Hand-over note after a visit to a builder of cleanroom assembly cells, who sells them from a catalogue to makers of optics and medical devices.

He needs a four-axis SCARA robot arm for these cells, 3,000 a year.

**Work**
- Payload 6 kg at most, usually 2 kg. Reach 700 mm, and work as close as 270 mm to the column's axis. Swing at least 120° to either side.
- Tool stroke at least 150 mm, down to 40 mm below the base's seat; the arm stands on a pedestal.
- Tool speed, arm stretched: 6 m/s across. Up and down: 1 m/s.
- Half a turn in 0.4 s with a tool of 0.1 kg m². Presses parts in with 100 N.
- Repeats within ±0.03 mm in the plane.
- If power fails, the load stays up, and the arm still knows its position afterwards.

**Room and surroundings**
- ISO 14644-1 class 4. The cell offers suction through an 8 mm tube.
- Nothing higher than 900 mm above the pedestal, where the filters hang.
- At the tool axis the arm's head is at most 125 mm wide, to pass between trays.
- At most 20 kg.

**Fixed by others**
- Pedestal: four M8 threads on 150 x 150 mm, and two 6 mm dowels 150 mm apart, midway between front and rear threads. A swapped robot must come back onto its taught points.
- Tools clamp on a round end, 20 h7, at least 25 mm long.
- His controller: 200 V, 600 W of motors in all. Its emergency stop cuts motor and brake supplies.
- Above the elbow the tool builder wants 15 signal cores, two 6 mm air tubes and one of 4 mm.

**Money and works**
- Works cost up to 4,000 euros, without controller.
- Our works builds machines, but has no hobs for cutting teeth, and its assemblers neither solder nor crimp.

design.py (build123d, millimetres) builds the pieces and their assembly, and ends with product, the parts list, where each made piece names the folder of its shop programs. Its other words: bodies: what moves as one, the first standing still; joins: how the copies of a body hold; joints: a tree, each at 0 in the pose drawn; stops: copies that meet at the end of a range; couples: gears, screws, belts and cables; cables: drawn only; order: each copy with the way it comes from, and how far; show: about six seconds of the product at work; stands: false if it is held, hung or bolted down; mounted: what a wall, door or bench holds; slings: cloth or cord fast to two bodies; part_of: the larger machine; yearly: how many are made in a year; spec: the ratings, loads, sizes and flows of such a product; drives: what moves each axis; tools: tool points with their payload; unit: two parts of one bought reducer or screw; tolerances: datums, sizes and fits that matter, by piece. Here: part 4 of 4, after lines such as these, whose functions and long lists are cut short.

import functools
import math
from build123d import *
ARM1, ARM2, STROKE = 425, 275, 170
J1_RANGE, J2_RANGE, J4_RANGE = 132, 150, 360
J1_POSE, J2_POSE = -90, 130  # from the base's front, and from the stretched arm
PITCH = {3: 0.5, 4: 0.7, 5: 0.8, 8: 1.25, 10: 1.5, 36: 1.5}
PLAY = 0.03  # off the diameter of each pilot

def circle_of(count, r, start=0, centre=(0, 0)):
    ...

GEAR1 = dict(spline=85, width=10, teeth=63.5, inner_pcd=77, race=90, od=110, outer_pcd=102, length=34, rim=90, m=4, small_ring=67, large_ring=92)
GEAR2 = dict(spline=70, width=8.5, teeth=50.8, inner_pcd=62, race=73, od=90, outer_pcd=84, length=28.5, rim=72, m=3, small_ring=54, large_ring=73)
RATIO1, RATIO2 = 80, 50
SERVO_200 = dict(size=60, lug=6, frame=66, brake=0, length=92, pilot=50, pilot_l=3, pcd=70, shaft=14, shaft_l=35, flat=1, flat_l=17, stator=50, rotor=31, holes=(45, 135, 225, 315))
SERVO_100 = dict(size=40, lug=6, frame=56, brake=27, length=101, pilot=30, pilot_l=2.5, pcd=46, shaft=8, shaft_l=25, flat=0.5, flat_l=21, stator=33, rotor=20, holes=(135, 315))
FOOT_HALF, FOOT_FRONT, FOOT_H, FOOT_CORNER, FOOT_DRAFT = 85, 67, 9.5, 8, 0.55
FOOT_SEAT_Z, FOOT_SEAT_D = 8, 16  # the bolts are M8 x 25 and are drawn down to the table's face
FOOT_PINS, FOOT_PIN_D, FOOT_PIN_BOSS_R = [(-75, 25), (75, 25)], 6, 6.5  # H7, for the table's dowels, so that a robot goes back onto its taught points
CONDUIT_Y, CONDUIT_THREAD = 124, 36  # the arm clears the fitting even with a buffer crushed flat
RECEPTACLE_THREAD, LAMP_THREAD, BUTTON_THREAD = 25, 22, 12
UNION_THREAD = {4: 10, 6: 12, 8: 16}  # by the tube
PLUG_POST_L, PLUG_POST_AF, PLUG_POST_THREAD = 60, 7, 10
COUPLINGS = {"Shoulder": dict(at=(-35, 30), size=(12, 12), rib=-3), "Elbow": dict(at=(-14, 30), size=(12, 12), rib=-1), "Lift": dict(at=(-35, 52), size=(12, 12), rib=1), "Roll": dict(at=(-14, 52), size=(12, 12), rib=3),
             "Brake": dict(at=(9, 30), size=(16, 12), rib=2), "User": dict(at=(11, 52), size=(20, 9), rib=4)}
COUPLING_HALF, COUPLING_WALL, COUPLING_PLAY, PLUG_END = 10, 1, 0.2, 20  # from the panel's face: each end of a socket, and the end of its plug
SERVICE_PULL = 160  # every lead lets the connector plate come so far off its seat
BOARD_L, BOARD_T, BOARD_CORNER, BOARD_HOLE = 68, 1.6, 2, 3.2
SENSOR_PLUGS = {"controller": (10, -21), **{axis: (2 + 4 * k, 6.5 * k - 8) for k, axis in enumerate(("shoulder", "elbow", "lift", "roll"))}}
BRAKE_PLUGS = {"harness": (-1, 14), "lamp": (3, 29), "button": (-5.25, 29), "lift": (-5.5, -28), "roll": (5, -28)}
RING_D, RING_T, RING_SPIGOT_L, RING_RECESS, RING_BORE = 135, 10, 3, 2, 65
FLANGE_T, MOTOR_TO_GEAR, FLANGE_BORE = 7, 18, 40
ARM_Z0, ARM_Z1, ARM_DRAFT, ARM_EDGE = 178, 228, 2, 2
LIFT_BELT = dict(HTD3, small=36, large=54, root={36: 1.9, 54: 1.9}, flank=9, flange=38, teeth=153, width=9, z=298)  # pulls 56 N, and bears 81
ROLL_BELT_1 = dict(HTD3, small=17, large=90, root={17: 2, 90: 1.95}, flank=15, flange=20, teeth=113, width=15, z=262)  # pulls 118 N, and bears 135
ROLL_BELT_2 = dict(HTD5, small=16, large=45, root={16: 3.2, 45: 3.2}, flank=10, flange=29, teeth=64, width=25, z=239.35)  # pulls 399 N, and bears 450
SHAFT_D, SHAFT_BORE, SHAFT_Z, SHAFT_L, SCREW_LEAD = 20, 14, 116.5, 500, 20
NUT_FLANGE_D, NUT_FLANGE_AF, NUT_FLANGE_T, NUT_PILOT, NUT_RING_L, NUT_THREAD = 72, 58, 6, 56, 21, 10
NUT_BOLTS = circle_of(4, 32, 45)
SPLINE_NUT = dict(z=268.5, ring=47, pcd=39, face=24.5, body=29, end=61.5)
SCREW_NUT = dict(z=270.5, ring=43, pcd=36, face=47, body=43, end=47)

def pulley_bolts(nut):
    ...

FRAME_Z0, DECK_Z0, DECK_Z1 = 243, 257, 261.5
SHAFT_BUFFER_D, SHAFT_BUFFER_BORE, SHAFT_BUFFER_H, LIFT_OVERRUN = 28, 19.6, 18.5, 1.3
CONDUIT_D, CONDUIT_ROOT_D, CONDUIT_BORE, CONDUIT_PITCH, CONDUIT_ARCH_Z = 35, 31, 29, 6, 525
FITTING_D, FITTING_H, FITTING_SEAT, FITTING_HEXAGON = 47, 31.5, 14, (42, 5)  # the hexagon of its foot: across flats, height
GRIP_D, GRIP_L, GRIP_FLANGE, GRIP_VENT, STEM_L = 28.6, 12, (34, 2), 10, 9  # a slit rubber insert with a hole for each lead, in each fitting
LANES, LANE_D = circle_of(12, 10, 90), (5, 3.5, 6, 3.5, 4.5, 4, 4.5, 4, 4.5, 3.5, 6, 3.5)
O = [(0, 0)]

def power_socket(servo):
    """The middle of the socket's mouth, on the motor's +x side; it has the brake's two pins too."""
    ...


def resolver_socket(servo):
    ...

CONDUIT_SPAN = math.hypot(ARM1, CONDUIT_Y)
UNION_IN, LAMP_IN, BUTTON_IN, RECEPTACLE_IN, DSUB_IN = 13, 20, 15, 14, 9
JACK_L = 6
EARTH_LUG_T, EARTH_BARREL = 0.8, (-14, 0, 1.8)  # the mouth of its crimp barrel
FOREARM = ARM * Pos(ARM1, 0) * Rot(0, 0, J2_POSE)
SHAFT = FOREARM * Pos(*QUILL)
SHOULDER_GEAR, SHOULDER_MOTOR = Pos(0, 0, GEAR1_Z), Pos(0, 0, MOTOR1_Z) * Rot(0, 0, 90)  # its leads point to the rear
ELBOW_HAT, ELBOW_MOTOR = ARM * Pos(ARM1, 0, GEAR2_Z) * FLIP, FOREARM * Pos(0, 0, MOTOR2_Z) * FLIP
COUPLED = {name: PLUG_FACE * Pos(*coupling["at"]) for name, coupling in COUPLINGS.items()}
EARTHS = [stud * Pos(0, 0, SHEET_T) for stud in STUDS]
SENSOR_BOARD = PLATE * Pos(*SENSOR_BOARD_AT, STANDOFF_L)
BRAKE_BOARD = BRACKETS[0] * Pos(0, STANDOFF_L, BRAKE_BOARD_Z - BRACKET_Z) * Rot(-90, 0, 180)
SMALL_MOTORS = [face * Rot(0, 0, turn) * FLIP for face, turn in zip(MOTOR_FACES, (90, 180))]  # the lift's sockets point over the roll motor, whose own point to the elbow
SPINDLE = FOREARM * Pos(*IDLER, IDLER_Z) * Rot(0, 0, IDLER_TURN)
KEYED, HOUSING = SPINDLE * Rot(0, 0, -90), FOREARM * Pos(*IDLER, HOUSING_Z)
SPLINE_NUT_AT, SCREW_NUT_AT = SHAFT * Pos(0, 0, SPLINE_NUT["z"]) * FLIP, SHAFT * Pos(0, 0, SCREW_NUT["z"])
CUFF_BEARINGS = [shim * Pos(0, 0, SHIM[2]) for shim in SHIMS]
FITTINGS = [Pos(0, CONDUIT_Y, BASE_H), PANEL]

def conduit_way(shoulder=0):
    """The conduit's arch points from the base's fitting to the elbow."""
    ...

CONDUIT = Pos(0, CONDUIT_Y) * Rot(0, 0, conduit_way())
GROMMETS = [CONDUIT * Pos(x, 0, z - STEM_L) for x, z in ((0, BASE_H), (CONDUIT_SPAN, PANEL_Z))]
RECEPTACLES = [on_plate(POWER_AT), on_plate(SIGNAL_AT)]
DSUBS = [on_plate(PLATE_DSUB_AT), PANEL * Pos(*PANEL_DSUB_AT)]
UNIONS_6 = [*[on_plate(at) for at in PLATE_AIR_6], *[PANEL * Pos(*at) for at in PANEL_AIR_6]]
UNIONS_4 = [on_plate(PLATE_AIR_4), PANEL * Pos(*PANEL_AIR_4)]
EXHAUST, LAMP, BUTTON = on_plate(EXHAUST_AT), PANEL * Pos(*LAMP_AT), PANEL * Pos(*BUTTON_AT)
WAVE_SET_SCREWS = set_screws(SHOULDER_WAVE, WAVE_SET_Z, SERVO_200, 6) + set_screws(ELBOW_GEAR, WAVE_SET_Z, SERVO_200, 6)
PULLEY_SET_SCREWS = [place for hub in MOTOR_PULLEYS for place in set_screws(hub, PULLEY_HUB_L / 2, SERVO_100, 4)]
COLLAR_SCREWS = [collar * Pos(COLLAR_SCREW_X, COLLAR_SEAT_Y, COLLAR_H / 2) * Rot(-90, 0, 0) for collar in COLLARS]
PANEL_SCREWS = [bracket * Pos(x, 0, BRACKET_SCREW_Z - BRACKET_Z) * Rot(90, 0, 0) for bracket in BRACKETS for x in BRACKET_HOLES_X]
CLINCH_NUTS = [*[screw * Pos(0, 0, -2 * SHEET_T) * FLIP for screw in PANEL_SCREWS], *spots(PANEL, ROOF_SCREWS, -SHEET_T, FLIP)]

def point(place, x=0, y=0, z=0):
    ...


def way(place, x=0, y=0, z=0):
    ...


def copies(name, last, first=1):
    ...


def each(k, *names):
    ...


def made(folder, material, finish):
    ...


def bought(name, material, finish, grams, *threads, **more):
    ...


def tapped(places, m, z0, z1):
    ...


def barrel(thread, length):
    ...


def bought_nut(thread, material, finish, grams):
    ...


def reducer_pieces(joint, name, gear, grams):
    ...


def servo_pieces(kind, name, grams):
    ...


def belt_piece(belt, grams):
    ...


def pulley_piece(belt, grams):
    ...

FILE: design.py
CASTING, COVER, FILM, BLUE = "#c4cacb paint", "#ebefef plastic", "#e6e7d0 plastic", "#2038b0 plastic"
BALL_SCREW, REDUCER = "ball screw spline 20 x 20, hollow, with two rotary nuts on angular contact bearings", "hat type with crossed roller bearing and Oldham coupling"
SENSOR = "multi-turn resolver unit with built-in converter, 5 V, RS-485, 3.6 V backup"
BRAKED_SERVO = f"AC servo motor 200 V 100 W 0.32 N m 5000 rpm with spring-applied brake 24 V 7 W 0.38 N m and {SENSOR}"
LAMP_NAME, SWITCH, FITTING = "LED dome lamp 24 V 0.5 W, 22 mm", "push button 12 mm, 24 V 1 A", "swivel conduit fitting M36 x 1.5, size 29"
POLES = {**dict.fromkeys(("Shoulder", "Elbow", "Lift", "Roll"), "4 poles, 300 V 9 A"), "Brake": "6 poles, 300 V 9 A", "User": "16 poles, 100 V 2 A"}
UNION = {tube: f"push-in bulkhead union for {tube} mm tube" for tube in UNION_THREAD}
STANDARD = {
    "ISO4762 M3x12": ["Elbow short screw", "Bottom cover screw"], "ISO4762 M3x28": ["Elbow spline screw"], "ISO4762 M3x32": ["Elbow long screw"],
    "ISO4762 M4x10": ["Shaft motor screw", "Bracket screw"], "ISO4762 M4x14": ["Cover screw"], "ISO4762 M4x12": ["Shoulder flange screw", "Arm motor screw", "Tensioning screw", "Nut flange screw", "Nut plate screw"],
    "ISO4762 M4x16": ["Motor flange screw", "Pulley screw with thread lock", "Collar screw with thread lock"], "ISO4762 M4x25": ["Shoulder arm screw", "Shoulder spline screw"], "ISO4762 M5x10": ["Spindle screw with thread lock"],
    "ISO4762 M8x10": ["Stop bolt", "Grease port screw with sealant"], "ISO4762 M10x16": ["Arm stop bolt"], "ISO10642 M3x8": ["Arm cap screw"],
    "ISO7380 M3x6": ["Board screw"], "ISO7380 M4x6": ["Panel screw"], "ISO7380 M4x8": ["Roof screw", "Plug panel screw"], "ISO7380 M4x10": ["Connector plate screw"],
    "ISO4026 M3x4": ["Pulley set screw with thread lock"], "ISO4026 M4x6": ["Wave generator set screw with thread lock"], "ISO7089 M3": ["Elbow washer", "Bottom cover washer"], "ISO7089 M4": ["Slot washer", "Cover washer"],
    "ISO2338 4x10": ["Shoulder dowel"], "STANDOFF M3x8": ["Board standoff"], "CLINCH M4": ["Clinch nut"], "STUD M4x10": ["Earth stud", "Plug panel stud"], "ISO10511 M4": ["Earth nut"],
    "BEARING 6001": ["Spindle bearing inner ring", "Spindle bearing outer ring"], "BEARING 6804": ["Bellows bearing inner ring", "Bellows bearing outer ring"],
    "ORING 67x1": ["Shoulder spline O-ring"], "ORING 92x1.5": ["Shoulder arm O-ring"], "ORING 62x1.5": ["Shoulder motor O-ring"],
    "ORING 54x1": ["Elbow spline O-ring"], "ORING 73x1.5": ["Elbow arm O-ring"], "ORING 50x1.5": ["Elbow motor O-ring", "Motor pilot O-ring"],
}
PIECES = {
    "Base": made("base", "aluminium A380", CASTING),
    "First arm": made("first_arm", "aluminium A380", CASTING),
    "Forearm frame": made("forearm_frame", "aluminium A380", CASTING),
    "Top cover": made("top_cover", "ABS", COVER),
    "Bottom cover": made("bottom_cover", "ABS", "#d3d8d8 plastic"),
    "Arm cap": made("arm_cap", "aluminium 5052-H32", CASTING),
    "Connector plate": made("connector_plate", "steel DC01", "zinc steel"),
    "Plug panel": made("plug_panel", "steel DC01", "zinc steel"),
    "Plate gasket": made("plate_gasket", "foam", "black rubber"),
    "Top cover gasket": made("top_cover_gasket", "foam", "black rubber"),
    "Bottom cover gasket": made("bottom_cover_gasket", "foam", "black rubber"),
    "User panel": made("user_panel", "steel DC01", "zinc steel"),
    "Panel bracket": made("panel_bracket", "steel DC01", "zinc steel"),
    "Motor plate": made("motor_plate", "mild steel S235", "zinc steel"),
    "Shoulder flange": made("shoulder_flange", "steel C45", "steel"),
    "Shoulder motor flange": made("shoulder_motor_flange", "aluminium 6061-T6", "aluminium"),
    "Elbow motor flange": made("elbow_motor_flange", "aluminium 6061-T6", "aluminium"),
    "Shoulder seal ring": made("seal_ring", "aluminium 6061-T6", "aluminium"),
    "Nut plate": made("nut_plate", "aluminium 6061-T6", "aluminium"),
    "Roll pulley": made("roll_pulley", "aluminium 6061-T6", "aluminium"),
    "Lift pulley": made("lift_pulley", "aluminium 6061-T6", "aluminium"),
    "Intermediate pulley": made("intermediate_pulley", "aluminium 6061-T6", "aluminium"),
    "Bearing housing": made("bearing_housing", "aluminium 6061-T6", "aluminium"),
    "Spindle": made("spindle", "steel C45", "steel"),
    "Bearing spacer": made("bearing_spacer", "free-cutting steel 11SMnPb30", "steel"),
    "Stop collar": made("stop_collar", "steel C45", "steel"),
    "Bellows ring": made("bellows_ring", "aluminium 6061-T6", "aluminium"),
    "Stop buffer": made("stop_buffer", "TPU", "black rubber"),
    "Shaft buffer": made("shaft_buffer", "TPU", "black rubber"),
    "Stop tube": made("stop_tube", "aluminium 6061-T6", "aluminium"),
    "Sensor board": made("sensor_board", "FR4", "green plastic"),
    "Brake board": made("brake_board", "FR4", "green plastic"),

    **reducer_pieces("Shoulder", f"strain wave reducer size 25, {RATIO1}:1, {REDUCER}", GEAR1, (190, 340, 430, 120, 230)),
    **reducer_pieces("Elbow", f"strain wave reducer size 20, {RATIO2}:1, {REDUCER}", GEAR2, (120, 215, 255, 70, 150)),
    **servo_pieces("Arm", f"AC servo motor 200 V 200 W 0.64 N m 5000 rpm with {SENSOR}", (250, 370, 240, 90)),
    **servo_pieces("Shaft", BRAKED_SERVO, (120, 175, 95, 55)),
    "Brake coil": bought(BRAKED_SERVO, "steel", "black paint", 172),
    "Brake disc": bought(BRAKED_SERVO, "steel", "blackened steel", 18),
    "Shaft": bought(BALL_SCREW, "steel", "steel", 590),
    **{name: bought(BALL_SCREW, "steel", "steel", grams, *tapped(pulley_bolts(nut), 4, nut["face"], nut["face"] - NUT_THREAD)) for name, nut, grams in (("Spline nut", SPLINE_NUT, 370), ("Screw nut", SCREW_NUT, 410))},
    **{name: bought(BALL_SCREW, "steel", "steel", grams, *tapped(NUT_BOLTS, 4, NUT_FLANGE_T, 0)) for name, grams in (("Spline nut bearing", 145), ("Screw nut bearing", 190))},
    "Lift motor pulley": pulley_piece(LIFT_BELT, 32),
    "Roll motor pulley": pulley_piece(ROLL_BELT_1, 9),
    "Roll pinion": bought(f"flanged timing pulley 5M, {ROLL_BELT_2['small']} teeth, for a belt {ROLL_BELT_2['width']} wide, no hub, bore 12 H7 with keyway", "steel", "blackened steel", 65),
    "Spindle key": bought("parallel key DIN6885 A 4 x 4 x 28, steel C45", "steel C45", "steel", 3.4),
    "Spindle shim": bought("shim ring 12 x 18 x 1, steel, DIN 988", "steel", "steel", 1.1),
    "Lift belt": belt_piece(LIFT_BELT, 11),
    "First roll belt": belt_piece(ROLL_BELT_1, 13),
    "Second roll belt": belt_piece(ROLL_BELT_2, 31),
    "Foot bolt": bought("M8 cap screw into the table", "steel", "zinc steel", 15, {"male": True, "d": 8, "pitch": PITCH[8], "from": [0, 0, 0], "to": [0, 0, -FOOT_SEAT_Z]}, hosted=True),
    "Motor shaft seal": bought("rotary shaft seal 14 x 24 x 7, type A, FKM", "rubber FKM", "black rubber", 4.5),
    "Shaft circlip": bought("shaft circlip DIN 471 20 x 1.2, groove 19 x 1.3", "spring steel", "blackened steel", 1.3),
    "Shim ring": bought("shim ring DIN 988 20 x 28 x 1.5", "steel", "steel", 3.5),
    "Spindle washer": bought("heavy washer DIN 7349 M5", "steel", "zinc steel", 2.4),
    "Upper bellows": bought("cleanroom bellows 92 x 16 folds, cuffs 47 and 42", "silicone", FILM, 60, flexible=True),
    "Lower bellows": bought("cleanroom bellows 92 x 16 folds, cuffs 42 and 59", "silicone", FILM, 60, flexible=True),
    "Ring band clamp": bought("worm-drive hose clip 32 to 50", "stainless steel", "steel", 15),
    "Upper band clamp": bought("worm-drive hose clip 40 to 60", "stainless steel", "steel", 16),
    "Lower band clamp": bought("worm-drive hose clip 50 to 70", "stainless steel", "steel", 18),
    "Conduit": bought("corrugated robot conduit, size 29", "TPU", "#18191b plastic", 170, flexible=True),
    "Conduit fitting": bought(FITTING, "PA6", "#18191b plastic", 14, barrel(CONDUIT_THREAD, 9)),
    "Conduit swivel nut": bought(FITTING, "PA6", "#18191b plastic", 18),
    "Harness clamp grommet": bought("slit multi-hole clamp insert for M36, twelve holes, each 0.5 under its lead", "rubber", "black rubber", 7),
    "Fitting lock nut": bought_nut(CONDUIT_THREAD, "brass", "nickel", 14),
    "Lamp": bought(LAMP_NAME, "PC", "white plastic", 14, barrel(LAMP_THREAD, LAMP_IN)),
    "Lamp lens": bought(LAMP_NAME, "PC", "#e8431c plastic", 3),
    "Lamp nut": bought_nut(LAMP_THREAD, "brass", "nickel", 4),
    "Brake release switch": bought(SWITCH, "PA6", "#18191b plastic", 4, barrel(BUTTON_THREAD, BUTTON_IN)),
    "Brake release button": bought(SWITCH, "PA6", "#d3d8d8 plastic", 1),
    "Switch nut": bought_nut(BUTTON_THREAD, "brass", "nickel", 2),
    "User connector": bought("D-sub socket, 15 pins, 30 V 1 A", "steel", "nickel", 9),
    "Jack screw": bought("D-sub jack screw M3", "brass", "nickel", 1, {"male": True, "d": 3, "pitch": PITCH[3], "from": [0, 0, 0], "to": [0, 0, -JACK_L]}),
    "Power receptacle": bought("keyed circular receptacle, 19 pins, 250 V 10 A", "zinc", "#2c2e30 paint", 55, barrel(RECEPTACLE_THREAD, RECEPTACLE_IN)),
    "Signal receptacle": bought("keyed circular receptacle, 12 pins, 50 V 3 A", "zinc", "#2c2e30 paint", 50, barrel(RECEPTACLE_THREAD, RECEPTACLE_IN)),
    **{f"{name} lead {half}": bought(f"{kind} with crimp contacts, {poles}, coding {code}", "PA6", "white plastic", 3)
       for code, (name, poles) in zip("ABCDEF", POLES.items()) for half, kind in (("socket", "snap-in panel socket"), ("plug", "latching cable plug"))},
    "Plug panel standoff": bought(f"hexagon standoff M4 x {PLUG_POST_L}, female-female, 7 across flats, brass", "brass", "brass", 20, *tapped(O, 4, 0, PLUG_POST_THREAD), *tapped(O, 4, PLUG_POST_L, PLUG_POST_L - PLUG_POST_THREAD)),
    "Earth terminal": bought("crimp ring terminal M4, 1.5 mm2", "copper", "tin", 1),
    "Receptacle nut": bought_nut(RECEPTACLE_THREAD, "brass", "nickel", 8),
    "Air union 6 mm": bought(UNION[6], "brass", "#55585b plastic", 13, barrel(UNION_THREAD[6], UNION_IN)),
    "Blue union collar 6 mm": bought(UNION[6], "POM", BLUE, 1),
    "White union collar 6 mm": bought(UNION[6], "POM", "white plastic", 1),
    "Union nut M12": bought_nut(UNION_THREAD[6], "brass", "nickel", 2),
    "Air union 4 mm": bought(UNION[4], "brass", "#55585b plastic", 9, barrel(UNION_THREAD[4], UNION_IN)),
    "Blue union collar 4 mm": bought(UNION[4], "POM", BLUE, 1),
    "Union nut M10": bought_nut(UNION_THREAD[4], "brass", "nickel", 2),
    "Exhaust union": bought(UNION[8], "brass", "nickel", 22, barrel(UNION_THREAD[8], UNION_IN)),
    "Exhaust union collar": bought(UNION[8], "POM", "white plastic", 1),
    "Exhaust union nut": bought_nut(UNION_THREAD[8], "brass", "nickel", 3),
    **{piece: {"bought": name} for name, pieces in STANDARD.items() for piece in pieces},
}
PIECES["Roof screw"]["finish"] = "zinc steel"

# ---- What moves as one
ARM_MOTOR, SHAFT_MOTOR = [[f"{kind} motor {part}" for part in ("housing", "stator", "resolver", "rotor")] for kind in ("Arm", "Shaft")]
PANEL_UNIONS = [["Air union 6 mm-3", "Blue union collar 6 mm-2"], ["Air union 6 mm-4", "White union collar 6 mm-2"], ["Air union 4 mm-2", "Blue union collar 4 mm-2"]]
PLATE_UNIONS = [["Air union 6 mm-1", "Blue union collar 6 mm-1"], ["Air union 6 mm-2", "White union collar 6 mm-1"], ["Air union 4 mm-1", "Blue union collar 4 mm-1"], each(1, "Exhaust union", "Exhaust union collar")]
PANEL_UNITS = [*PANEL_UNIONS, each(1, "Lamp", "Lamp lens"), each(1, "Brake release switch", "Brake release button")]
PANEL_NUTS = [*copies("Union nut M12", 4, 3), "Union nut M10-2", *each(1, "Lamp nut", "Switch nut", "Fitting lock nut")]
BODIES = {
    "base": ["Base-1"],
    "first arm": [*each(1, "First arm", "Arm cap", "Arm stop bolt", "Shoulder bearing outer ring", "Shoulder flexspline", "Shoulder seal ring", "Shoulder arm O-ring", "Elbow flexspline", "Elbow bearing outer ring", "Elbow arm O-ring"),
                  *each(3, "Stop bolt", "Stop buffer"), *copies("Grease port screw with sealant", 2), *copies("Shoulder arm screw", 12), *copies("Arm cap screw", 4), *copies("Elbow washer", 12), *copies("Elbow long screw", 8), *copies("Elbow short screw", 4)],
    "forearm": [*each(1, "Forearm frame", "Elbow bearing inner ring", "Elbow circular spline", "Elbow spline O-ring", "Elbow motor flange", "Elbow motor O-ring", "Lift belt", "First roll belt", "Second roll belt",
                      "Bearing housing", "Spline nut bearing", "Screw nut bearing", "Nut plate", "User panel", "Brake board", "Top cover", "Bottom cover", "Top cover gasket", "Bottom cover gasket",
                      "Lower bellows", "Upper bellows", "Lower band clamp", "Upper band clamp"),
                *each(2, *ARM_MOTOR[:3], "Motor pilot O-ring", "Motor shaft seal", "User connector", "Conduit fitting", "Harness clamp grommet"), *each(5, "Earth stud", "Earth terminal", "Earth nut"),
                *PANEL_NUTS, *[copy for unit in PANEL_UNITS for copy in unit],
                *[copy for k in (1, 2) for copy in each(k, *SHAFT_MOTOR[:3], "Motor plate", "Brake coil", "Spindle bearing outer ring", "Panel bracket")],
                *copies("Elbow spline screw", 16), *copies("Motor flange screw", 8, 5), *copies("Arm motor screw", 8, 5), *copies("Slot washer", 10), *copies("Tensioning screw", 10), *copies("Shaft motor screw", 4),
                *copies("Nut flange screw", 8), *copies("Nut plate screw", 3), *copies("Bracket screw", 4), *copies("Panel screw", 4), *copies("Jack screw", 4, 3),
                *copies("Clinch nut", 8), *copies("Cover washer", 4), *copies("Bottom cover washer", 4),
                *copies("Board standoff", 8, 5), *copies("Board screw", 8, 5), *copies("Cover screw", 4), *copies("Roof screw", 4), *copies("Bottom cover screw", 4)],
    "spline nut": [*each(1, "Spline nut", "Roll pulley"), *copies("Pulley screw with thread lock", 6)],
    "shaft": ["Shaft-1", *copies("Shim ring", 4), *copies("Shaft buffer", 3), *[copy for k in (1, 2) for copy in each(k, "Stop collar", "Collar screw with thread lock", "Shaft circlip", "Bellows bearing inner ring")]],
    "screw nut": [*each(1, "Screw nut", "Lift pulley", "Stop tube"), *copies("Pulley screw with thread lock", 12, 7)],
    "intermediate pulley": [*each(1, "Intermediate pulley", "Roll pinion", "Spindle", "Spindle key", "Spindle shim", "Bearing spacer", "Spindle washer", "Spindle screw with thread lock"), *copies("Spindle bearing inner ring", 2)],
    "shoulder rotor": [*each(1, "Arm motor rotor", "Shoulder wave generator"), *copies("Wave generator set screw with thread lock", 2)],
    "elbow rotor": ["Arm motor rotor-2", "Elbow wave generator-1", *copies("Wave generator set screw with thread lock", 4, 3)],
    "lift rotor": [*each(1, "Shaft motor rotor", "Brake disc", "Lift motor pulley"), *copies("Pulley set screw with thread lock", 2)],
    "roll rotor": [*each(2, "Shaft motor rotor", "Brake disc"), "Roll motor pulley-1", *copies("Pulley set screw with thread lock", 4, 3)],
    "lower bellows ring": each(1, "Bellows ring", "Bellows bearing outer ring", "Ring band clamp"),
    "upper bellows ring": each(2, "Bellows ring", "Bellows bearing outer ring", "Ring band clamp"),
    "base swivel": ["Conduit swivel nut-1"],
    "forearm swivel": ["Conduit swivel nut-2", "Conduit-1"],
}
UP, DOWN = [0, 0, 1], [0, 0, -1]


def hinge(name, on, place, moves=None, **more):
    return {"name": name, "type": "hinge", "on": on, "moves": moves or name, "at": point(place), "axis": UP, **more}


# ---- Leads. Those to the forearm run from the connector plate up the conduit; a lead's places are (x, y, z) and its heading there.
def run(body, frame, *places):
    return [[body, point(frame, *at), way(frame, *heading)] for at, heading in places]


def plug(body, place, heading, x=0, y=0, z=0):
    return run(body, place, ((x, y, z), heading))


def in_conduit(lane):
    """Through its hole in each grommet, and over the arch: u lies in the arch's plane, toward its middle, and v across it."""
    r, (u, v) = CONDUIT_SPAN / 2, LANES[lane]
    arch = lambda *angles: [((r - (r - u) * math.cos(math.radians(a)), v, CONDUIT_ARCH_Z + (r - u) * math.sin(math.radians(a))), (math.sin(math.radians(a)), 0, math.cos(math.radians(a)))) for a in angles]
    below, above = -GRIP_FLANGE[1] - 1, STEM_L + FITTING_SEAT
    return [*run("base", GROMMETS[0], ((u, v, below), UP), ((u, v, above), UP)), *run("base swivel", CONDUIT, *arch(0, 60)), *run("forearm swivel", CONDUIT, *arch(120, 180)),
            *run("forearm", GROMMETS[1], ((-u, v, above), DOWN), ((-u, v, below), DOWN))]


def in_base(*places):
    return [["base", point(Pos(), *at), None] for at in places]


def in_forearm(*places):
    return [["forearm", point(FOREARM, *at), None] for at in places]


def lead(d, finish, *parts):
    """Where it hangs free, it heads midway between the way it came and the way it goes on."""
    through = [place for part in parts for place in part]
    for before, place, after in zip(through, through[1:], through[2:]):
        came, goes = Vector(place[1]) - Vector(before[1]), Vector(after[1]) - Vector(place[1])
        place[2] = place[2] or way(Pos(), *(came.normalized() + goes.normalized()))
    return {"d": d, "finish": finish, "through": through}


X, BACK_X = (1, 0, 0), (-1, 0, 0)
BLACK, GREEN, RED = "black rubber", "#6fa820 plastic", "red plastic"
POWER_PINS = dict(zip(("Shoulder", "Lift", "Roll", "Earth", "Brake", "Elbow"), circle_of(6, 7.5)))  # where each group of cores leaves the power receptacle


def from_power(name):
    return plug("base", RECEPTACLES[0], DOWN, *POWER_PINS[name], -RECEPTACLE_IN)


def behind_socket(name, heading, x, y):
    return plug("base", COUPLED[name], heading, x, y, -COUPLING_HALF)


def from_plug(name):
    return plug("base", COUPLED[name], UP, z=PLUG_END)


def from_union(place):
    return plug("base", place, DOWN, z=-UNION_IN)


def at_sensor_board(name, heading=UP):
    return plug("base", SENSOR_BOARD, heading, *SENSOR_PLUGS[name], BOARD_T)


def at_earth(stud, heading=X, body="base"):
    return plug(body, EARTHS[stud], heading, *EARTH_BARREL)


def into_socket(body, motor, mouth):
    return plug(body, motor, BACK_X, *mouth)


def into_panel(place, depth):
    return plug("forearm", place, UP, z=-depth)


def at_brake_board(name, heading, pin=0):
    return plug("forearm", BRAKE_BOARD * Pos(pin, 0), heading, *BRAKE_PLUGS[name], BOARD_T)


def at_brake(motor, pin):
    return into_socket("forearm", motor * Pos(0, 4.5 * pin), power_socket(SERVO_100))


# Supplies, all from the controller in its own cabinet, whose emergency stop and guard circuit cut the motor power and the brakes' supply, and drop both brake signals:
#   200 V three-phase, four drives, 1.6 A rated and 4.8 A peak for the arm motors, 0.9 A and 2.7 A for the shaft motors: power receptacle to the plug panel, and from a coded plug one 4 x 0.5 mm2 lead to each motor;
#     the belts bear the motors' whole peak, and the roll's drive holds it to 2.1 A, for 10 N m at the tool
#   24 V 0.6 A through the safety circuit, two brake signals and the lamp's line: power receptacle to a plug of their own, harness lead to the brake board, which feeds the lift and roll brakes (0.3 A each) and the lamp;
#     a brake opens only while this supply and its signal are both on
#   24 V 0.6 A that stays on after a stop: in the same lead, to the release button alone, which frees the shaft while it is held
#   5 V 0.5 A, one RS-485 pair for each axis and the cell's warning line: signal receptacle to the sensor board, one plugged lead to each resolver unit;
#     their backup rail has 3.1 V from the board's regulator, or 3.4 V from its 3.6 V cell, which keeps the counts without power
#   user lines: 15 cores of 1 A from D-sub to D-sub through a plug, two 6 mm tubes and one 4 mm tube at 0.59 MPa; the exhaust union draws on base, conduit and the sealed forearm
#   earth: power receptacle to a stud on the connector plate, which earths the base through its bare pads; a second stud to the user panel, which is screwed to the forearm frame;
#     the third and fourth take the motors' fourth cores, two in each terminal
CABLES = [
    # On the connector plate, which is wired and tested on the bench
    *[lead(4, BLACK, from_power(name), behind_socket(name, UP, 0, 1.5)) for name in ("Shoulder", "Elbow", "Lift", "Roll", "Brake")],
    lead(5, BLACK, plug("base", DSUBS[0], DOWN, x=-8, z=-DSUB_IN), behind_socket("User", UP, -4, 0)),
    lead(5, BLACK, plug("base", RECEPTACLES[1], DOWN, z=-RECEPTACLE_IN), in_base((20, 106, 57), (-1, 110, 87)), at_sensor_board("controller", DOWN)),
    lead(2.5, GREEN, from_power("Earth"), in_base((-15, 114, 44), (-2, 121, 55), (-3, 143, 43)), at_earth(0)),
    *[lead(1.6, GREEN, behind_socket(name, DOWN, -3, -3), in_base(*places), at_earth(stud)) for name, stud, *places in (
        ("Shoulder", 2, (-47, 126, 16), (-46, 138, 11)), ("Lift", 2, (-40, 109, 47), (-55, 144, 19)), ("Elbow", 3, (-12, 110, 26), (46, 136, 8)), ("Roll", 3, (-6, 114, 41), (45, 139, 22)))],
    # From the plate, each in a service loop behind or beside the shoulder motor, with 25 to spare when the plate stands off
    lead(4.5, BLACK, from_plug("Shoulder"), in_base((-42, 19, 48), (-54, 12, 83), (-53, 55, 111), (-20, 70, 103)), into_socket("base", SHOULDER_MOTOR, power_socket(SERVO_200))),
    lead(3.5, BLACK, at_sensor_board("shoulder"), in_base((-32, 72, 118), (-43, 18, 89), (-59, 36, 55), (-34, 77, 62)), into_socket("base", SHOULDER_MOTOR, resolver_socket(SERVO_200))),
    lead(4.5, BLACK, from_plug("Elbow"), in_base((3, 40, 42), (29, 49, 71), (19, 116, 116)), in_conduit(4),
         in_forearm((0, -6, 390), (58, -7, 366), (59, -2, 345)), into_socket("forearm", ELBOW_MOTOR, power_socket(SERVO_200))),
    lead(3.5, BLACK, at_sensor_board("elbow"), in_base((-14, 62, 110), (7, 51, 109), (25, 65, 114), (16, 115, 128)), in_conduit(3),
         in_forearm((7, -18, 385), (50, -7, 383), (54, -2, 365)), into_socket("forearm", ELBOW_MOTOR, resolver_socket(SERVO_200))),
    lead(4.5, BLACK, from_plug("Lift"), in_base((-28, 50, 60), (-14, 51, 79), (-3, 121, 115)), in_conduit(6),
         in_forearm((7, 6, 374), (60, 28, 376), (100, 30, 386)), into_socket("forearm", SMALL_MOTORS[0], power_socket(SERVO_100))),
    lead(3.5, BLACK, at_sensor_board("lift"), in_base((-29, 60, 122), (-6, 48, 115), (14, 66, 113), (10, 107, 131)), in_conduit(1),
         in_forearm((20, -1, 382), (76, 29, 386), (105, 26, 397)), into_socket("forearm", SMALL_MOTORS[0], resolver_socket(SERVO_100))),
    lead(4.5, BLACK, from_plug("Roll"), in_base((-14, 42, 64), (-13, 42, 89), (-10, 114, 128)), in_conduit(8),
         in_forearm((7, 14, 382), (35, 21, 364)), into_socket("forearm", SMALL_MOTORS[1], power_socket(SERVO_100))),
    lead(3.5, BLACK, at_sensor_board("roll"), in_base((-36, 64, 140), (-22, 47, 129), (-2, 58, 117), (0, 100, 126)), in_conduit(11),
         in_forearm((30, 12, 380), (58, 21, 373)), into_socket("forearm", SMALL_MOTORS[1], resolver_socket(SERVO_100))),
    lead(4, BLACK, from_plug("Brake"), in_base((14, 48, 41), (21, 51, 73), (-3, 118, 119)), in_conduit(7), in_forearm((9, 6, 379), (56, -11, 363)), at_brake_board("harness", DOWN)),
    lead(5, BLACK, from_plug("User"), in_base((14, 34, 65), (17, 33, 91), (6, 100, 122)), in_conduit(0), in_forearm((32, 7, 383)), into_panel(DSUBS[1] * Pos(6, 0), DSUB_IN)),
    lead(3.5, GREEN, at_earth(1, BACK_X), in_base((9, 108, 64), (5, 55, 71), (-12, 43, 100), (-11, 113, 136)), in_conduit(9), in_forearm((19, 16, 378), (46, 23, 380), (52, 26, 402)), at_earth(4, body="forearm")),
    lead(6, BLACK, from_union(UNIONS_6[0]), in_base((45, 57, 81), (42, 53, 118), (14, 114, 135)), in_conduit(2), in_forearm((23, -15, 371), (64, -16, 372)), into_panel(UNIONS_6[2], UNION_IN)),
    lead(6, BLACK, from_union(UNIONS_6[1]), in_base((46, 62, 70), (25, 42, 83), (1, 56, 105)), in_conduit(10), in_forearm((19, 8, 378), (60, 10, 371)), into_panel(UNIONS_6[3], UNION_IN)),
    lead(4, BLACK, from_union(UNIONS_4[0]), in_base((28, 74, 70), (47, 67, 99), (9, 123, 128)), in_conduit(5), in_forearm((9, -2, 378), (49, 0, 378)), into_panel(UNIONS_4[1], UNION_IN)),
    # In the forearm, from the brake board
    lead(1.6, RED, at_brake_board("lift", UP, 2), in_forearm((70, -5, 332), (82, 21, 375), (102, 21, 386)), at_brake(SMALL_MOTORS[0], -1)),
    lead(1.6, BLACK, at_brake_board("lift", UP, -2), in_forearm((75, -9, 330), (87, 21, 381), (107, 24, 391)), at_brake(SMALL_MOTORS[0], 1)),
    *[wire for finish, side in ((RED, -1), (BLACK, 1)) for wire in (
        lead(1.6, finish, at_brake_board("roll", UP, 3 * side), in_forearm((70 - side, 17 + 4 * side, 353)), at_brake(SMALL_MOTORS[1], side)),
        lead(1.6, finish, at_brake_board("lamp", UP, side), into_panel(LAMP * Pos(-3 * side, 0), LAMP_IN)),
        lead(1.6, finish, at_brake_board("button", UP, 1.25 * side), into_panel(BUTTON * Pos(-2 * side, 0), BUTTON_IN)))],
]


# ---- Order of assembly
def put(names, side=None, travel=40):
    return {"put": names if isinstance(names, list) else [names], **({"from": side, "travel": travel} if side else {})}


def group(name, *steps):
    return {"group": name, "steps": list(steps)}


def looped(belt):
    return {"put": [belt], "in_place": "wound"}


def axially(name, places, first, travel):
    return [put(f"{name}-{k}", way(place, z=1), travel) for k, place in enumerate(places, first)]


def arm_motor_steps(k, joint, face):
    back = [-v for v in face]
    sealed = group(f"{joint.lower()} motor flange", put(f"{joint} motor flange-1"), put(f"Motor shaft seal-{k}", back, 15))
    return group(f"{joint.lower()} motor", put(each(k, *ARM_MOTOR)), put(f"Motor pilot O-ring-{k}", face), sealed, put(f"@{joint.lower()} motor flange", face), put(copies("Arm motor screw", 4 * k, 4 * k - 3), back, 100), put(f"{joint} motor O-ring-1", face, 30),
                 put(f"{joint} wave generator-1", face, 25), *axially("Wave generator set screw with thread lock", WAVE_SET_SCREWS[2 * k - 2:2 * k], 2 * k - 1, 30))


def shaft_motor_steps(k, axis, *more):
    """The roll's small pulley passes through its plate, and goes on first; the lift's goes on after it."""
    plate = [put(f"Motor plate-{k}", DOWN, 30), put(copies("Shaft motor screw", 2 * k, 2 * k - 1), UP, 110)]
    pulley = [put(f"{axis} motor pulley-1", DOWN, 25), *axially("Pulley set screw with thread lock", PULLEY_SET_SCREWS[2 * k - 2:2 * k], 2 * k - 1, 25)]
    return group(f"{axis.lower()} motor", put(each(k, *SHAFT_MOTOR, "Brake coil", "Brake disc")), *(pulley + plate if axis == "Roll" else plate + pulley), *more)


def bellows_steps(k, end, outward, buffers):
    inward = [-v for v in outward]
    return [*[put(f"Shaft buffer-{n}", outward, 95) for n in buffers], put(f"Shim ring-{k + 2}", outward, 60), put(f"Shaft circlip-{k}", outward, 60),
            group(f"{end.lower()} ring", put(f"Bellows ring-{k}"), put(each(k, "Bellows bearing inner ring", "Bellows bearing outer ring"), outward, 15)),
            group(f"{end.lower()} bellows", put(f"{end} bellows-1"), put(f"@{end.lower()} ring", outward, 20), put(f"Ring band clamp-{k}", outward, 20), put(f"{end} band clamp-1", inward, 20)),
            put(f"@{end.lower()} bellows", outward, 250), put(f"Shim ring-{k}", outward, 50), put(f"Stop collar-{k}", outward, 50), *axially("Collar screw with thread lock", [COLLAR_SCREWS[k - 1]], k, 25)]


REAR, FRONT, BOARD_SIDE = [0, 1, 0], [0, -1, 0], way(BRAKE_BOARD, z=1)
ORDER = [
    put("Base-1"),
    arm_motor_steps(1, "Shoulder", UP),
    group("shoulder drive", put(each(1, "Shoulder flexspline", "Shoulder bearing outer ring", "Shoulder bearing inner ring")), put("Shoulder spline O-ring-2", DOWN, 15), put("Shoulder circular spline-1", DOWN, 15),
          put("Shoulder spline O-ring-1", DOWN, 10), group("shoulder flange", put("Shoulder flange-1"), put(copies("Shoulder dowel", 2), DOWN, 12)),
          put("@shoulder flange", DOWN, 15), put(copies("Shoulder spline screw", 16), DOWN), put("@shoulder motor", DOWN), put(copies("Motor flange screw", 4), DOWN, 110)),
    put("@shoulder drive", UP, 110), put(copies("Shoulder flange screw", 12), UP, 55),
    put(copies("Stop bolt", 2), UP, 55), put(copies("Stop buffer", 2), UP, 45),
    put("Shoulder seal ring-1", UP, 10), put("Shoulder arm O-ring-1", UP, 10), put("First arm-1", UP), put(copies("Shoulder arm screw", 12), UP), put("Grease port screw with sealant-1", UP, 25), put("Arm cap-1", UP, 10), put(copies("Arm cap screw", 4), UP, 15),
    put("Grease port screw with sealant-2", DOWN, 55), put("Arm stop bolt-1", DOWN, 25), put("Stop bolt-3", UP, 20), put("Stop buffer-3", UP, 15),
    put("Elbow arm O-ring-1", UP, 10), put(each(1, "Elbow flexspline", "Elbow bearing outer ring", "Elbow bearing inner ring", "Elbow circular spline"), UP, 15),
    put(copies("Elbow washer", 12), DOWN, 50), put(copies("Elbow long screw", 8), DOWN, 65), put(copies("Elbow short screw", 4), DOWN, 60), put("Elbow spline O-ring-1", UP, 10),
    group("idler housing", put("Bearing housing-1"), put(each(1, "Spindle bearing inner ring", "Spindle bearing outer ring"), DOWN, 12), put("Bearing spacer-1", UP, 25),
          put(each(2, "Spindle bearing inner ring", "Spindle bearing outer ring"), UP, 12)),
    group("idler", put("Spindle-1"), put("Spindle key-1", way(SPINDLE, x=1), 10), put("Roll pinion-1", UP, 70), put("Intermediate pulley-1", UP, 45), put("Spindle shim-1", UP, 35)),
    shaft_motor_steps(1, "Lift", looped("Lift belt-1")), shaft_motor_steps(2, "Roll"),
    group("board bracket", put("Panel bracket-1"), put(copies("Board standoff", 8, 5), way(BRAKE_BOARD, z=-1), 12)),
    group("bottom cover", put("Bottom cover-1"), put("Bottom cover gasket-1", UP, 10)),
    group("forearm", put("Forearm frame-1"), put("@idler housing", UP, 60), put(copies("Slot washer", 10, 7), UP, 50), put(copies("Tensioning screw", 10, 7), UP, 60),
          put("@idler", DOWN, 70), put("Spindle washer-1", UP, 30), put("Spindle screw with thread lock-1", UP),
          put("@roll motor", UP, 80), put(copies("Slot washer", 6, 4), UP, 110), put(copies("Tensioning screw", 6, 4), UP, 120), looped("First roll belt-1"),
          put(each(1, "Shaft", "Spline nut", "Spline nut bearing", "Screw nut", "Screw nut bearing"), UP, 260), put(copies("Nut flange screw", 4), DOWN, 160),
          put("Nut plate-1", UP, 345), put(copies("Nut flange screw", 8, 5), UP, 350), put(copies("Nut plate screw", 3), UP, 350),
          looped("Second roll belt-1"), put("Roll pulley-1", DOWN, 140), put(copies("Pulley screw with thread lock", 6), DOWN, 135),
          put("@bottom cover", DOWN, 130), put(copies("Bottom cover washer", 4), DOWN, 25), put(copies("Bottom cover screw", 4), DOWN, 30),
          put("@board bracket", UP, 140), put(["Bracket screw-2", "Bracket screw-4"], UP, 160),
          put("@lift motor", UP, 340), put(copies("Slot washer", 3), UP, 110), put(copies("Tensioning screw", 3), UP, 120),
          put("Lift pulley-1", UP, 330), put("Stop tube-1", UP, 300), put(copies("Pulley screw with thread lock", 12, 7), UP, 310)),
    put("@forearm", UP, 60), put(copies("Elbow spline screw", 16), UP, 70),
    arm_motor_steps(2, "Elbow", DOWN), put("@elbow motor", UP, 70), put(copies("Motor flange screw", 8, 5), UP, 110),

    put("Brake board-1", BOARD_SIDE, 12), put(copies("Board screw", 8, 5), BOARD_SIDE, 12),
    {"put": ["Panel bracket-2"], "path": [[round(8 * v, 2) for v in way(FOREARM, y=1)], [0, 0, 140]]}, put(["Bracket screw-1", "Bracket screw-3"], UP, 160),
    group("user panel", put("User panel-1"), *axially("Clinch nut", CLINCH_NUTS, 1, 12), put("Earth stud-5", UP, 15),
          put(each(2, "Conduit fitting", "Conduit swivel nut"), UP, 15), *[put(unit, UP, 25) for unit in PANEL_UNITS], *[put(nut, DOWN, 25) for nut in PANEL_NUTS],
          put("Harness clamp grommet-2", DOWN, 20), put("User connector-2", UP, 15), put(copies("Jack screw", 4, 3), UP, 15),
          put("Earth terminal-5", DOWN, 20), put("Earth nut-5", DOWN, 20)),
    # The harness comes finished and tested with the user panel, and is plugged into motors and board. Top cover and conduit go over its other plugs, which are staggered,
    # and pass one by one; then the slit grommet grips it in the base. It is plugged in while the connector plate stands off on its service loops.
    put("@user panel", UP), *[put(copies("Panel screw", 2 * k, 2 * k - 1), way(PANEL_SCREWS[2 * k - 1], z=1), 15) for k in (1, 2)],
    put("Top cover gasket-1", UP, 330), put("Top cover-1", UP, 380), put(copies("Cover washer", 4), UP, 130), put(copies("Cover screw", 4), UP, 140), put(copies("Roof screw", 4), UP),
    put(each(1, "Conduit fitting", "Conduit swivel nut"), UP, 70), put("Conduit-1", UP, 60), put("Harness clamp grommet-1", DOWN, 20),
    group("connector plate", put("Connector plate-1"), put(copies("Board standoff", 4), REAR, 12), put(copies("Earth stud", 4) + copies("Plug panel stud", 4), REAR, 12), put(each(1, "Power receptacle", "Signal receptacle"), REAR, 20),
          *[put(unit, REAR, 20) for unit in PLATE_UNIONS],
          put([*copies("Receptacle nut", 2), *copies("Union nut M12", 2), "Union nut M10-1", "Exhaust union nut-1"], FRONT, 20), put("User connector-1", REAR, 15), put(copies("Jack screw", 2), REAR, 15),
          put(copies("Earth terminal", 4), FRONT, 20), put(copies("Earth nut", 4), FRONT, 20),
          put("Sensor board-1", FRONT, 15), put(copies("Board screw", 4), FRONT, 15), put("Plate gasket-1", FRONT, 20), put(copies("Plug panel standoff", 4), FRONT, 20),
          group("plug panel", put("Plug panel-1"), put([f"{name} lead socket-1" for name in COUPLINGS], REAR, 15)), put("@plug panel", FRONT, 20), put(copies("Plug panel screw", 4), FRONT, 15),
          put([f"{name} lead plug-1" for name in COUPLINGS], FRONT, 15)),
    put("@connector plate", REAR, SERVICE_PULL), put(copies("Connector plate screw", 6), REAR, 20),
    *bellows_steps(1, "Lower", DOWN, (2, 1)), *bellows_steps(2, "Upper", UP, (3,)),
    put(copies("Foot bolt", 4), UP),
]


def move(seconds, shoulder, elbow, lift, roll):
    """The conduit turns its swivels as the arm swings, and the bellows keep their rings from turning with the shaft."""
    arch = round(conduit_way(shoulder) - conduit_way(), 1)
    return {"move": {"shoulder": shoulder, "elbow": elbow, "lift": lift, "roll": roll, "lower bellows ring": -roll, "upper bellows ring": -roll, "base swivel": arch, "forearm swivel": arch - shoulder - elbow}, "seconds": seconds}


PICK, PLACE = (-15, -90), (25, -40)
product = {
    "name": "Four-axis cleanroom SCARA robot arm, 700 mm reach, 6 kg",
    "yearly": 3000,
    "pieces": PIECES,
    "bodies": BODIES,
    "joins": [
        *[[*each(k, "Stop buffer", "Stop bolt"), "press"] for k in (1, 2, 3)],
        *[[buffer, "Shaft-1", "press"] for buffer in copies("Shaft buffer", 3)],
        *[[dowel, "Shoulder flange-1", "press"] for dowel in copies("Shoulder dowel", 2)],
        *[[f"Motor shaft seal-{k}", f"{joint} motor flange-1", "press"] for k, joint in ((1, "Shoulder"), (2, "Elbow"))],
        [*each(1, "Spindle bearing outer ring", "Bearing housing"), "glue"],
        *[[f"Board standoff-{k}", "Connector plate-1" if k < 5 else "Panel bracket-1", "press"] for k in range(1, 9)],
        *[[stud, "Connector plate-1", "press"] for stud in copies("Earth stud", 4) + copies("Plug panel stud", 4)], ["Earth stud-5", "User panel-1", "press"],
        *[[f"{name} lead socket-1", other, "snap"] for name in COUPLINGS for other in ("Plug panel-1", f"{name} lead plug-1")],
        *[[nut, "User panel-1", "press"] for nut in copies("Clinch nut", 8)],
        *[join for k, end, cover in ((1, "Lower", "Bottom"), (2, "Upper", "Top")) for join in (
            [f"Stop collar-{k}", "Shaft-1", "clamp"], [f"Shaft circlip-{k}", "Shaft-1", "snap"], [*each(k, "Bellows bearing outer ring", "Bellows ring"), "glue"],
            [f"{end} bellows-1", f"Bellows ring-{k}", "press"], [f"{end} bellows-1", f"{cover} cover-1", "press"],  # the cuffs are stretched on and drawn as they sit; their bands hold them
            [f"Ring band clamp-{k}", f"{end} bellows-1", "clamp"], [f"{end} band clamp-1", f"{end} bellows-1", "clamp"], ["Conduit-1", f"Conduit swivel nut-{k}", "snap"],
            [*each(k, "Harness clamp grommet", "Conduit fitting"), "press"])],
    ],
    "joints": [
        hinge("shoulder", "base", Pos(0, 0, ARM_Z0), "first arm", range=[-J1_RANGE - J1_POSE, J1_RANGE - J1_POSE]),
        hinge("elbow", "first arm", FOREARM * Pos(0, 0, FRAME_Z0), "forearm", range=[-J2_RANGE - J2_POSE, J2_RANGE - J2_POSE]),
        hinge("roll", "forearm", SPLINE_NUT_AT, "spline nut", range=[-J4_RANGE, J4_RANGE]),
        {"name": "lift", "type": "slide", "on": "spline nut", "moves": "shaft", "at": point(SPLINE_NUT_AT), "axis": UP, "range": [-STROKE, 0]},
        hinge("shoulder rotor", "base", SHOULDER_MOTOR), hinge("elbow rotor", "forearm", ELBOW_MOTOR),
        hinge("screw nut", "forearm", SCREW_NUT_AT), hinge("lift rotor", "forearm", SMALL_MOTORS[0]),
        hinge("intermediate pulley", "forearm", HOUSING), hinge("roll rotor", "forearm", SMALL_MOTORS[1]),
        hinge("lower bellows ring", "shaft", CUFF_BEARINGS[0]), hinge("upper bellows ring", "shaft", CUFF_BEARINGS[1]),
        hinge("base swivel", "base", FITTINGS[0], slack=True), hinge("forearm swivel", "forearm", FITTINGS[1], slack=True),
    ],
    "stops": [{"joint": "lift", "at": LIFT_OVERRUN, "between": ["Shaft buffer-2", "Spline nut-1"]}, {"joint": "lift", "at": -STROKE - LIFT_OVERRUN, "between": ["Shaft buffer-3", "Stop tube-1"]}],
    "couples": [
        {"follows": "shoulder rotor", "drive": "shoulder", "ratio": -RATIO1, "between": each(1, "Shoulder wave generator", "Shoulder flexspline"), "unit": True},
        {"follows": "elbow rotor", "drive": "elbow", "ratio": RATIO2, "between": each(1, "Elbow wave generator", "Elbow flexspline"), "unit": True},
        {"follows": "screw nut", "drive": "lift", "ratio": -360 / SCREW_LEAD, "between": each(1, "Screw nut", "Shaft"), "unit": True},  # it turns with the roll too, or the shaft would climb; only the lift's share is coupled
        {"follows": "lift rotor", "drive": "screw nut", "between": each(1, "Lift motor pulley", "Lift pulley"), "belt": "Lift belt-1"},
        {"follows": "intermediate pulley", "drive": "roll", "between": each(1, "Roll pinion", "Roll pulley"), "belt": "Second roll belt-1"},
        {"follows": "roll rotor", "drive": "intermediate pulley", "between": each(1, "Roll motor pulley", "Intermediate pulley"), "belt": "First roll belt-1"},
    ],
    "slings": [["Lower bellows-1", "forearm", "lower bellows ring"], ["Upper bellows-1", "forearm", "upper bellows ring"], ["Conduit-1", "base swivel", "forearm swivel"]],
    "drives": [
        {"joint": "shoulder", "by": each(1, "Arm motor stator", "Arm motor rotor"), "rated": 40, "peak": 120, "speed": 375},
        {"joint": "elbow", "by": each(2, "Arm motor stator", "Arm motor rotor"), "rated": 25, "peak": 56, "speed": 600},
        {"joint": "lift", "by": each(1, "Shaft motor stator", "Shaft motor rotor"), "rated": 130, "peak": 390, "speed": 1100, "brake": True, "with": "roll"},
        {"joint": "roll", "by": each(2, "Shaft motor stator", "Shaft motor rotor"), "rated": 4.3, "peak": 10, "speed": 2000, "brake": True},
    ],
    "tools": [{"on": "Shaft-1", "at": point(SHAFT, z=SHAFT_Z), "payload_kg": 6}],
    "cables": CABLES,
    "order": ORDER,
    "show": [{"light": True, "seconds": 0.3}, move(1.1, *PICK, 0, 90), move(0.6, *PICK, -105, 90), move(0.6, *PICK, 0, 90),
             move(1.1, *PLACE, 0, -120), move(0.6, *PLACE, -105, -120), move(0.6, *PLACE, 0, -120), move(1.1, 0, 0, 0, 0)],
    "tolerances": {"Base": {"features": [{"at": [x, y, FOOT_H / 2], "size": "H7", "position": 0.04} for x, y in FOOT_PINS]},
                   "Shoulder flange": {"features": [{"at": [RING_BORE / 2, 0, RING_T / 2], "size": "H7"}]},
                   "Shoulder motor flange": {"features": [{"at": [(RING_BORE - PLAY) / 2, 0, FLANGE_T + 2], "size": "h7"}]}},
    "stands": False,
    "mounted": ["Base-1"],
    "part_of": "robot cell",  # its table has the threads for the foot bolts, and its cabinet the controller
    "spec": {"grams": 18000, "volts": 200, "watts": 600, "mates": [["Base-1", "holes 150"]]},
}
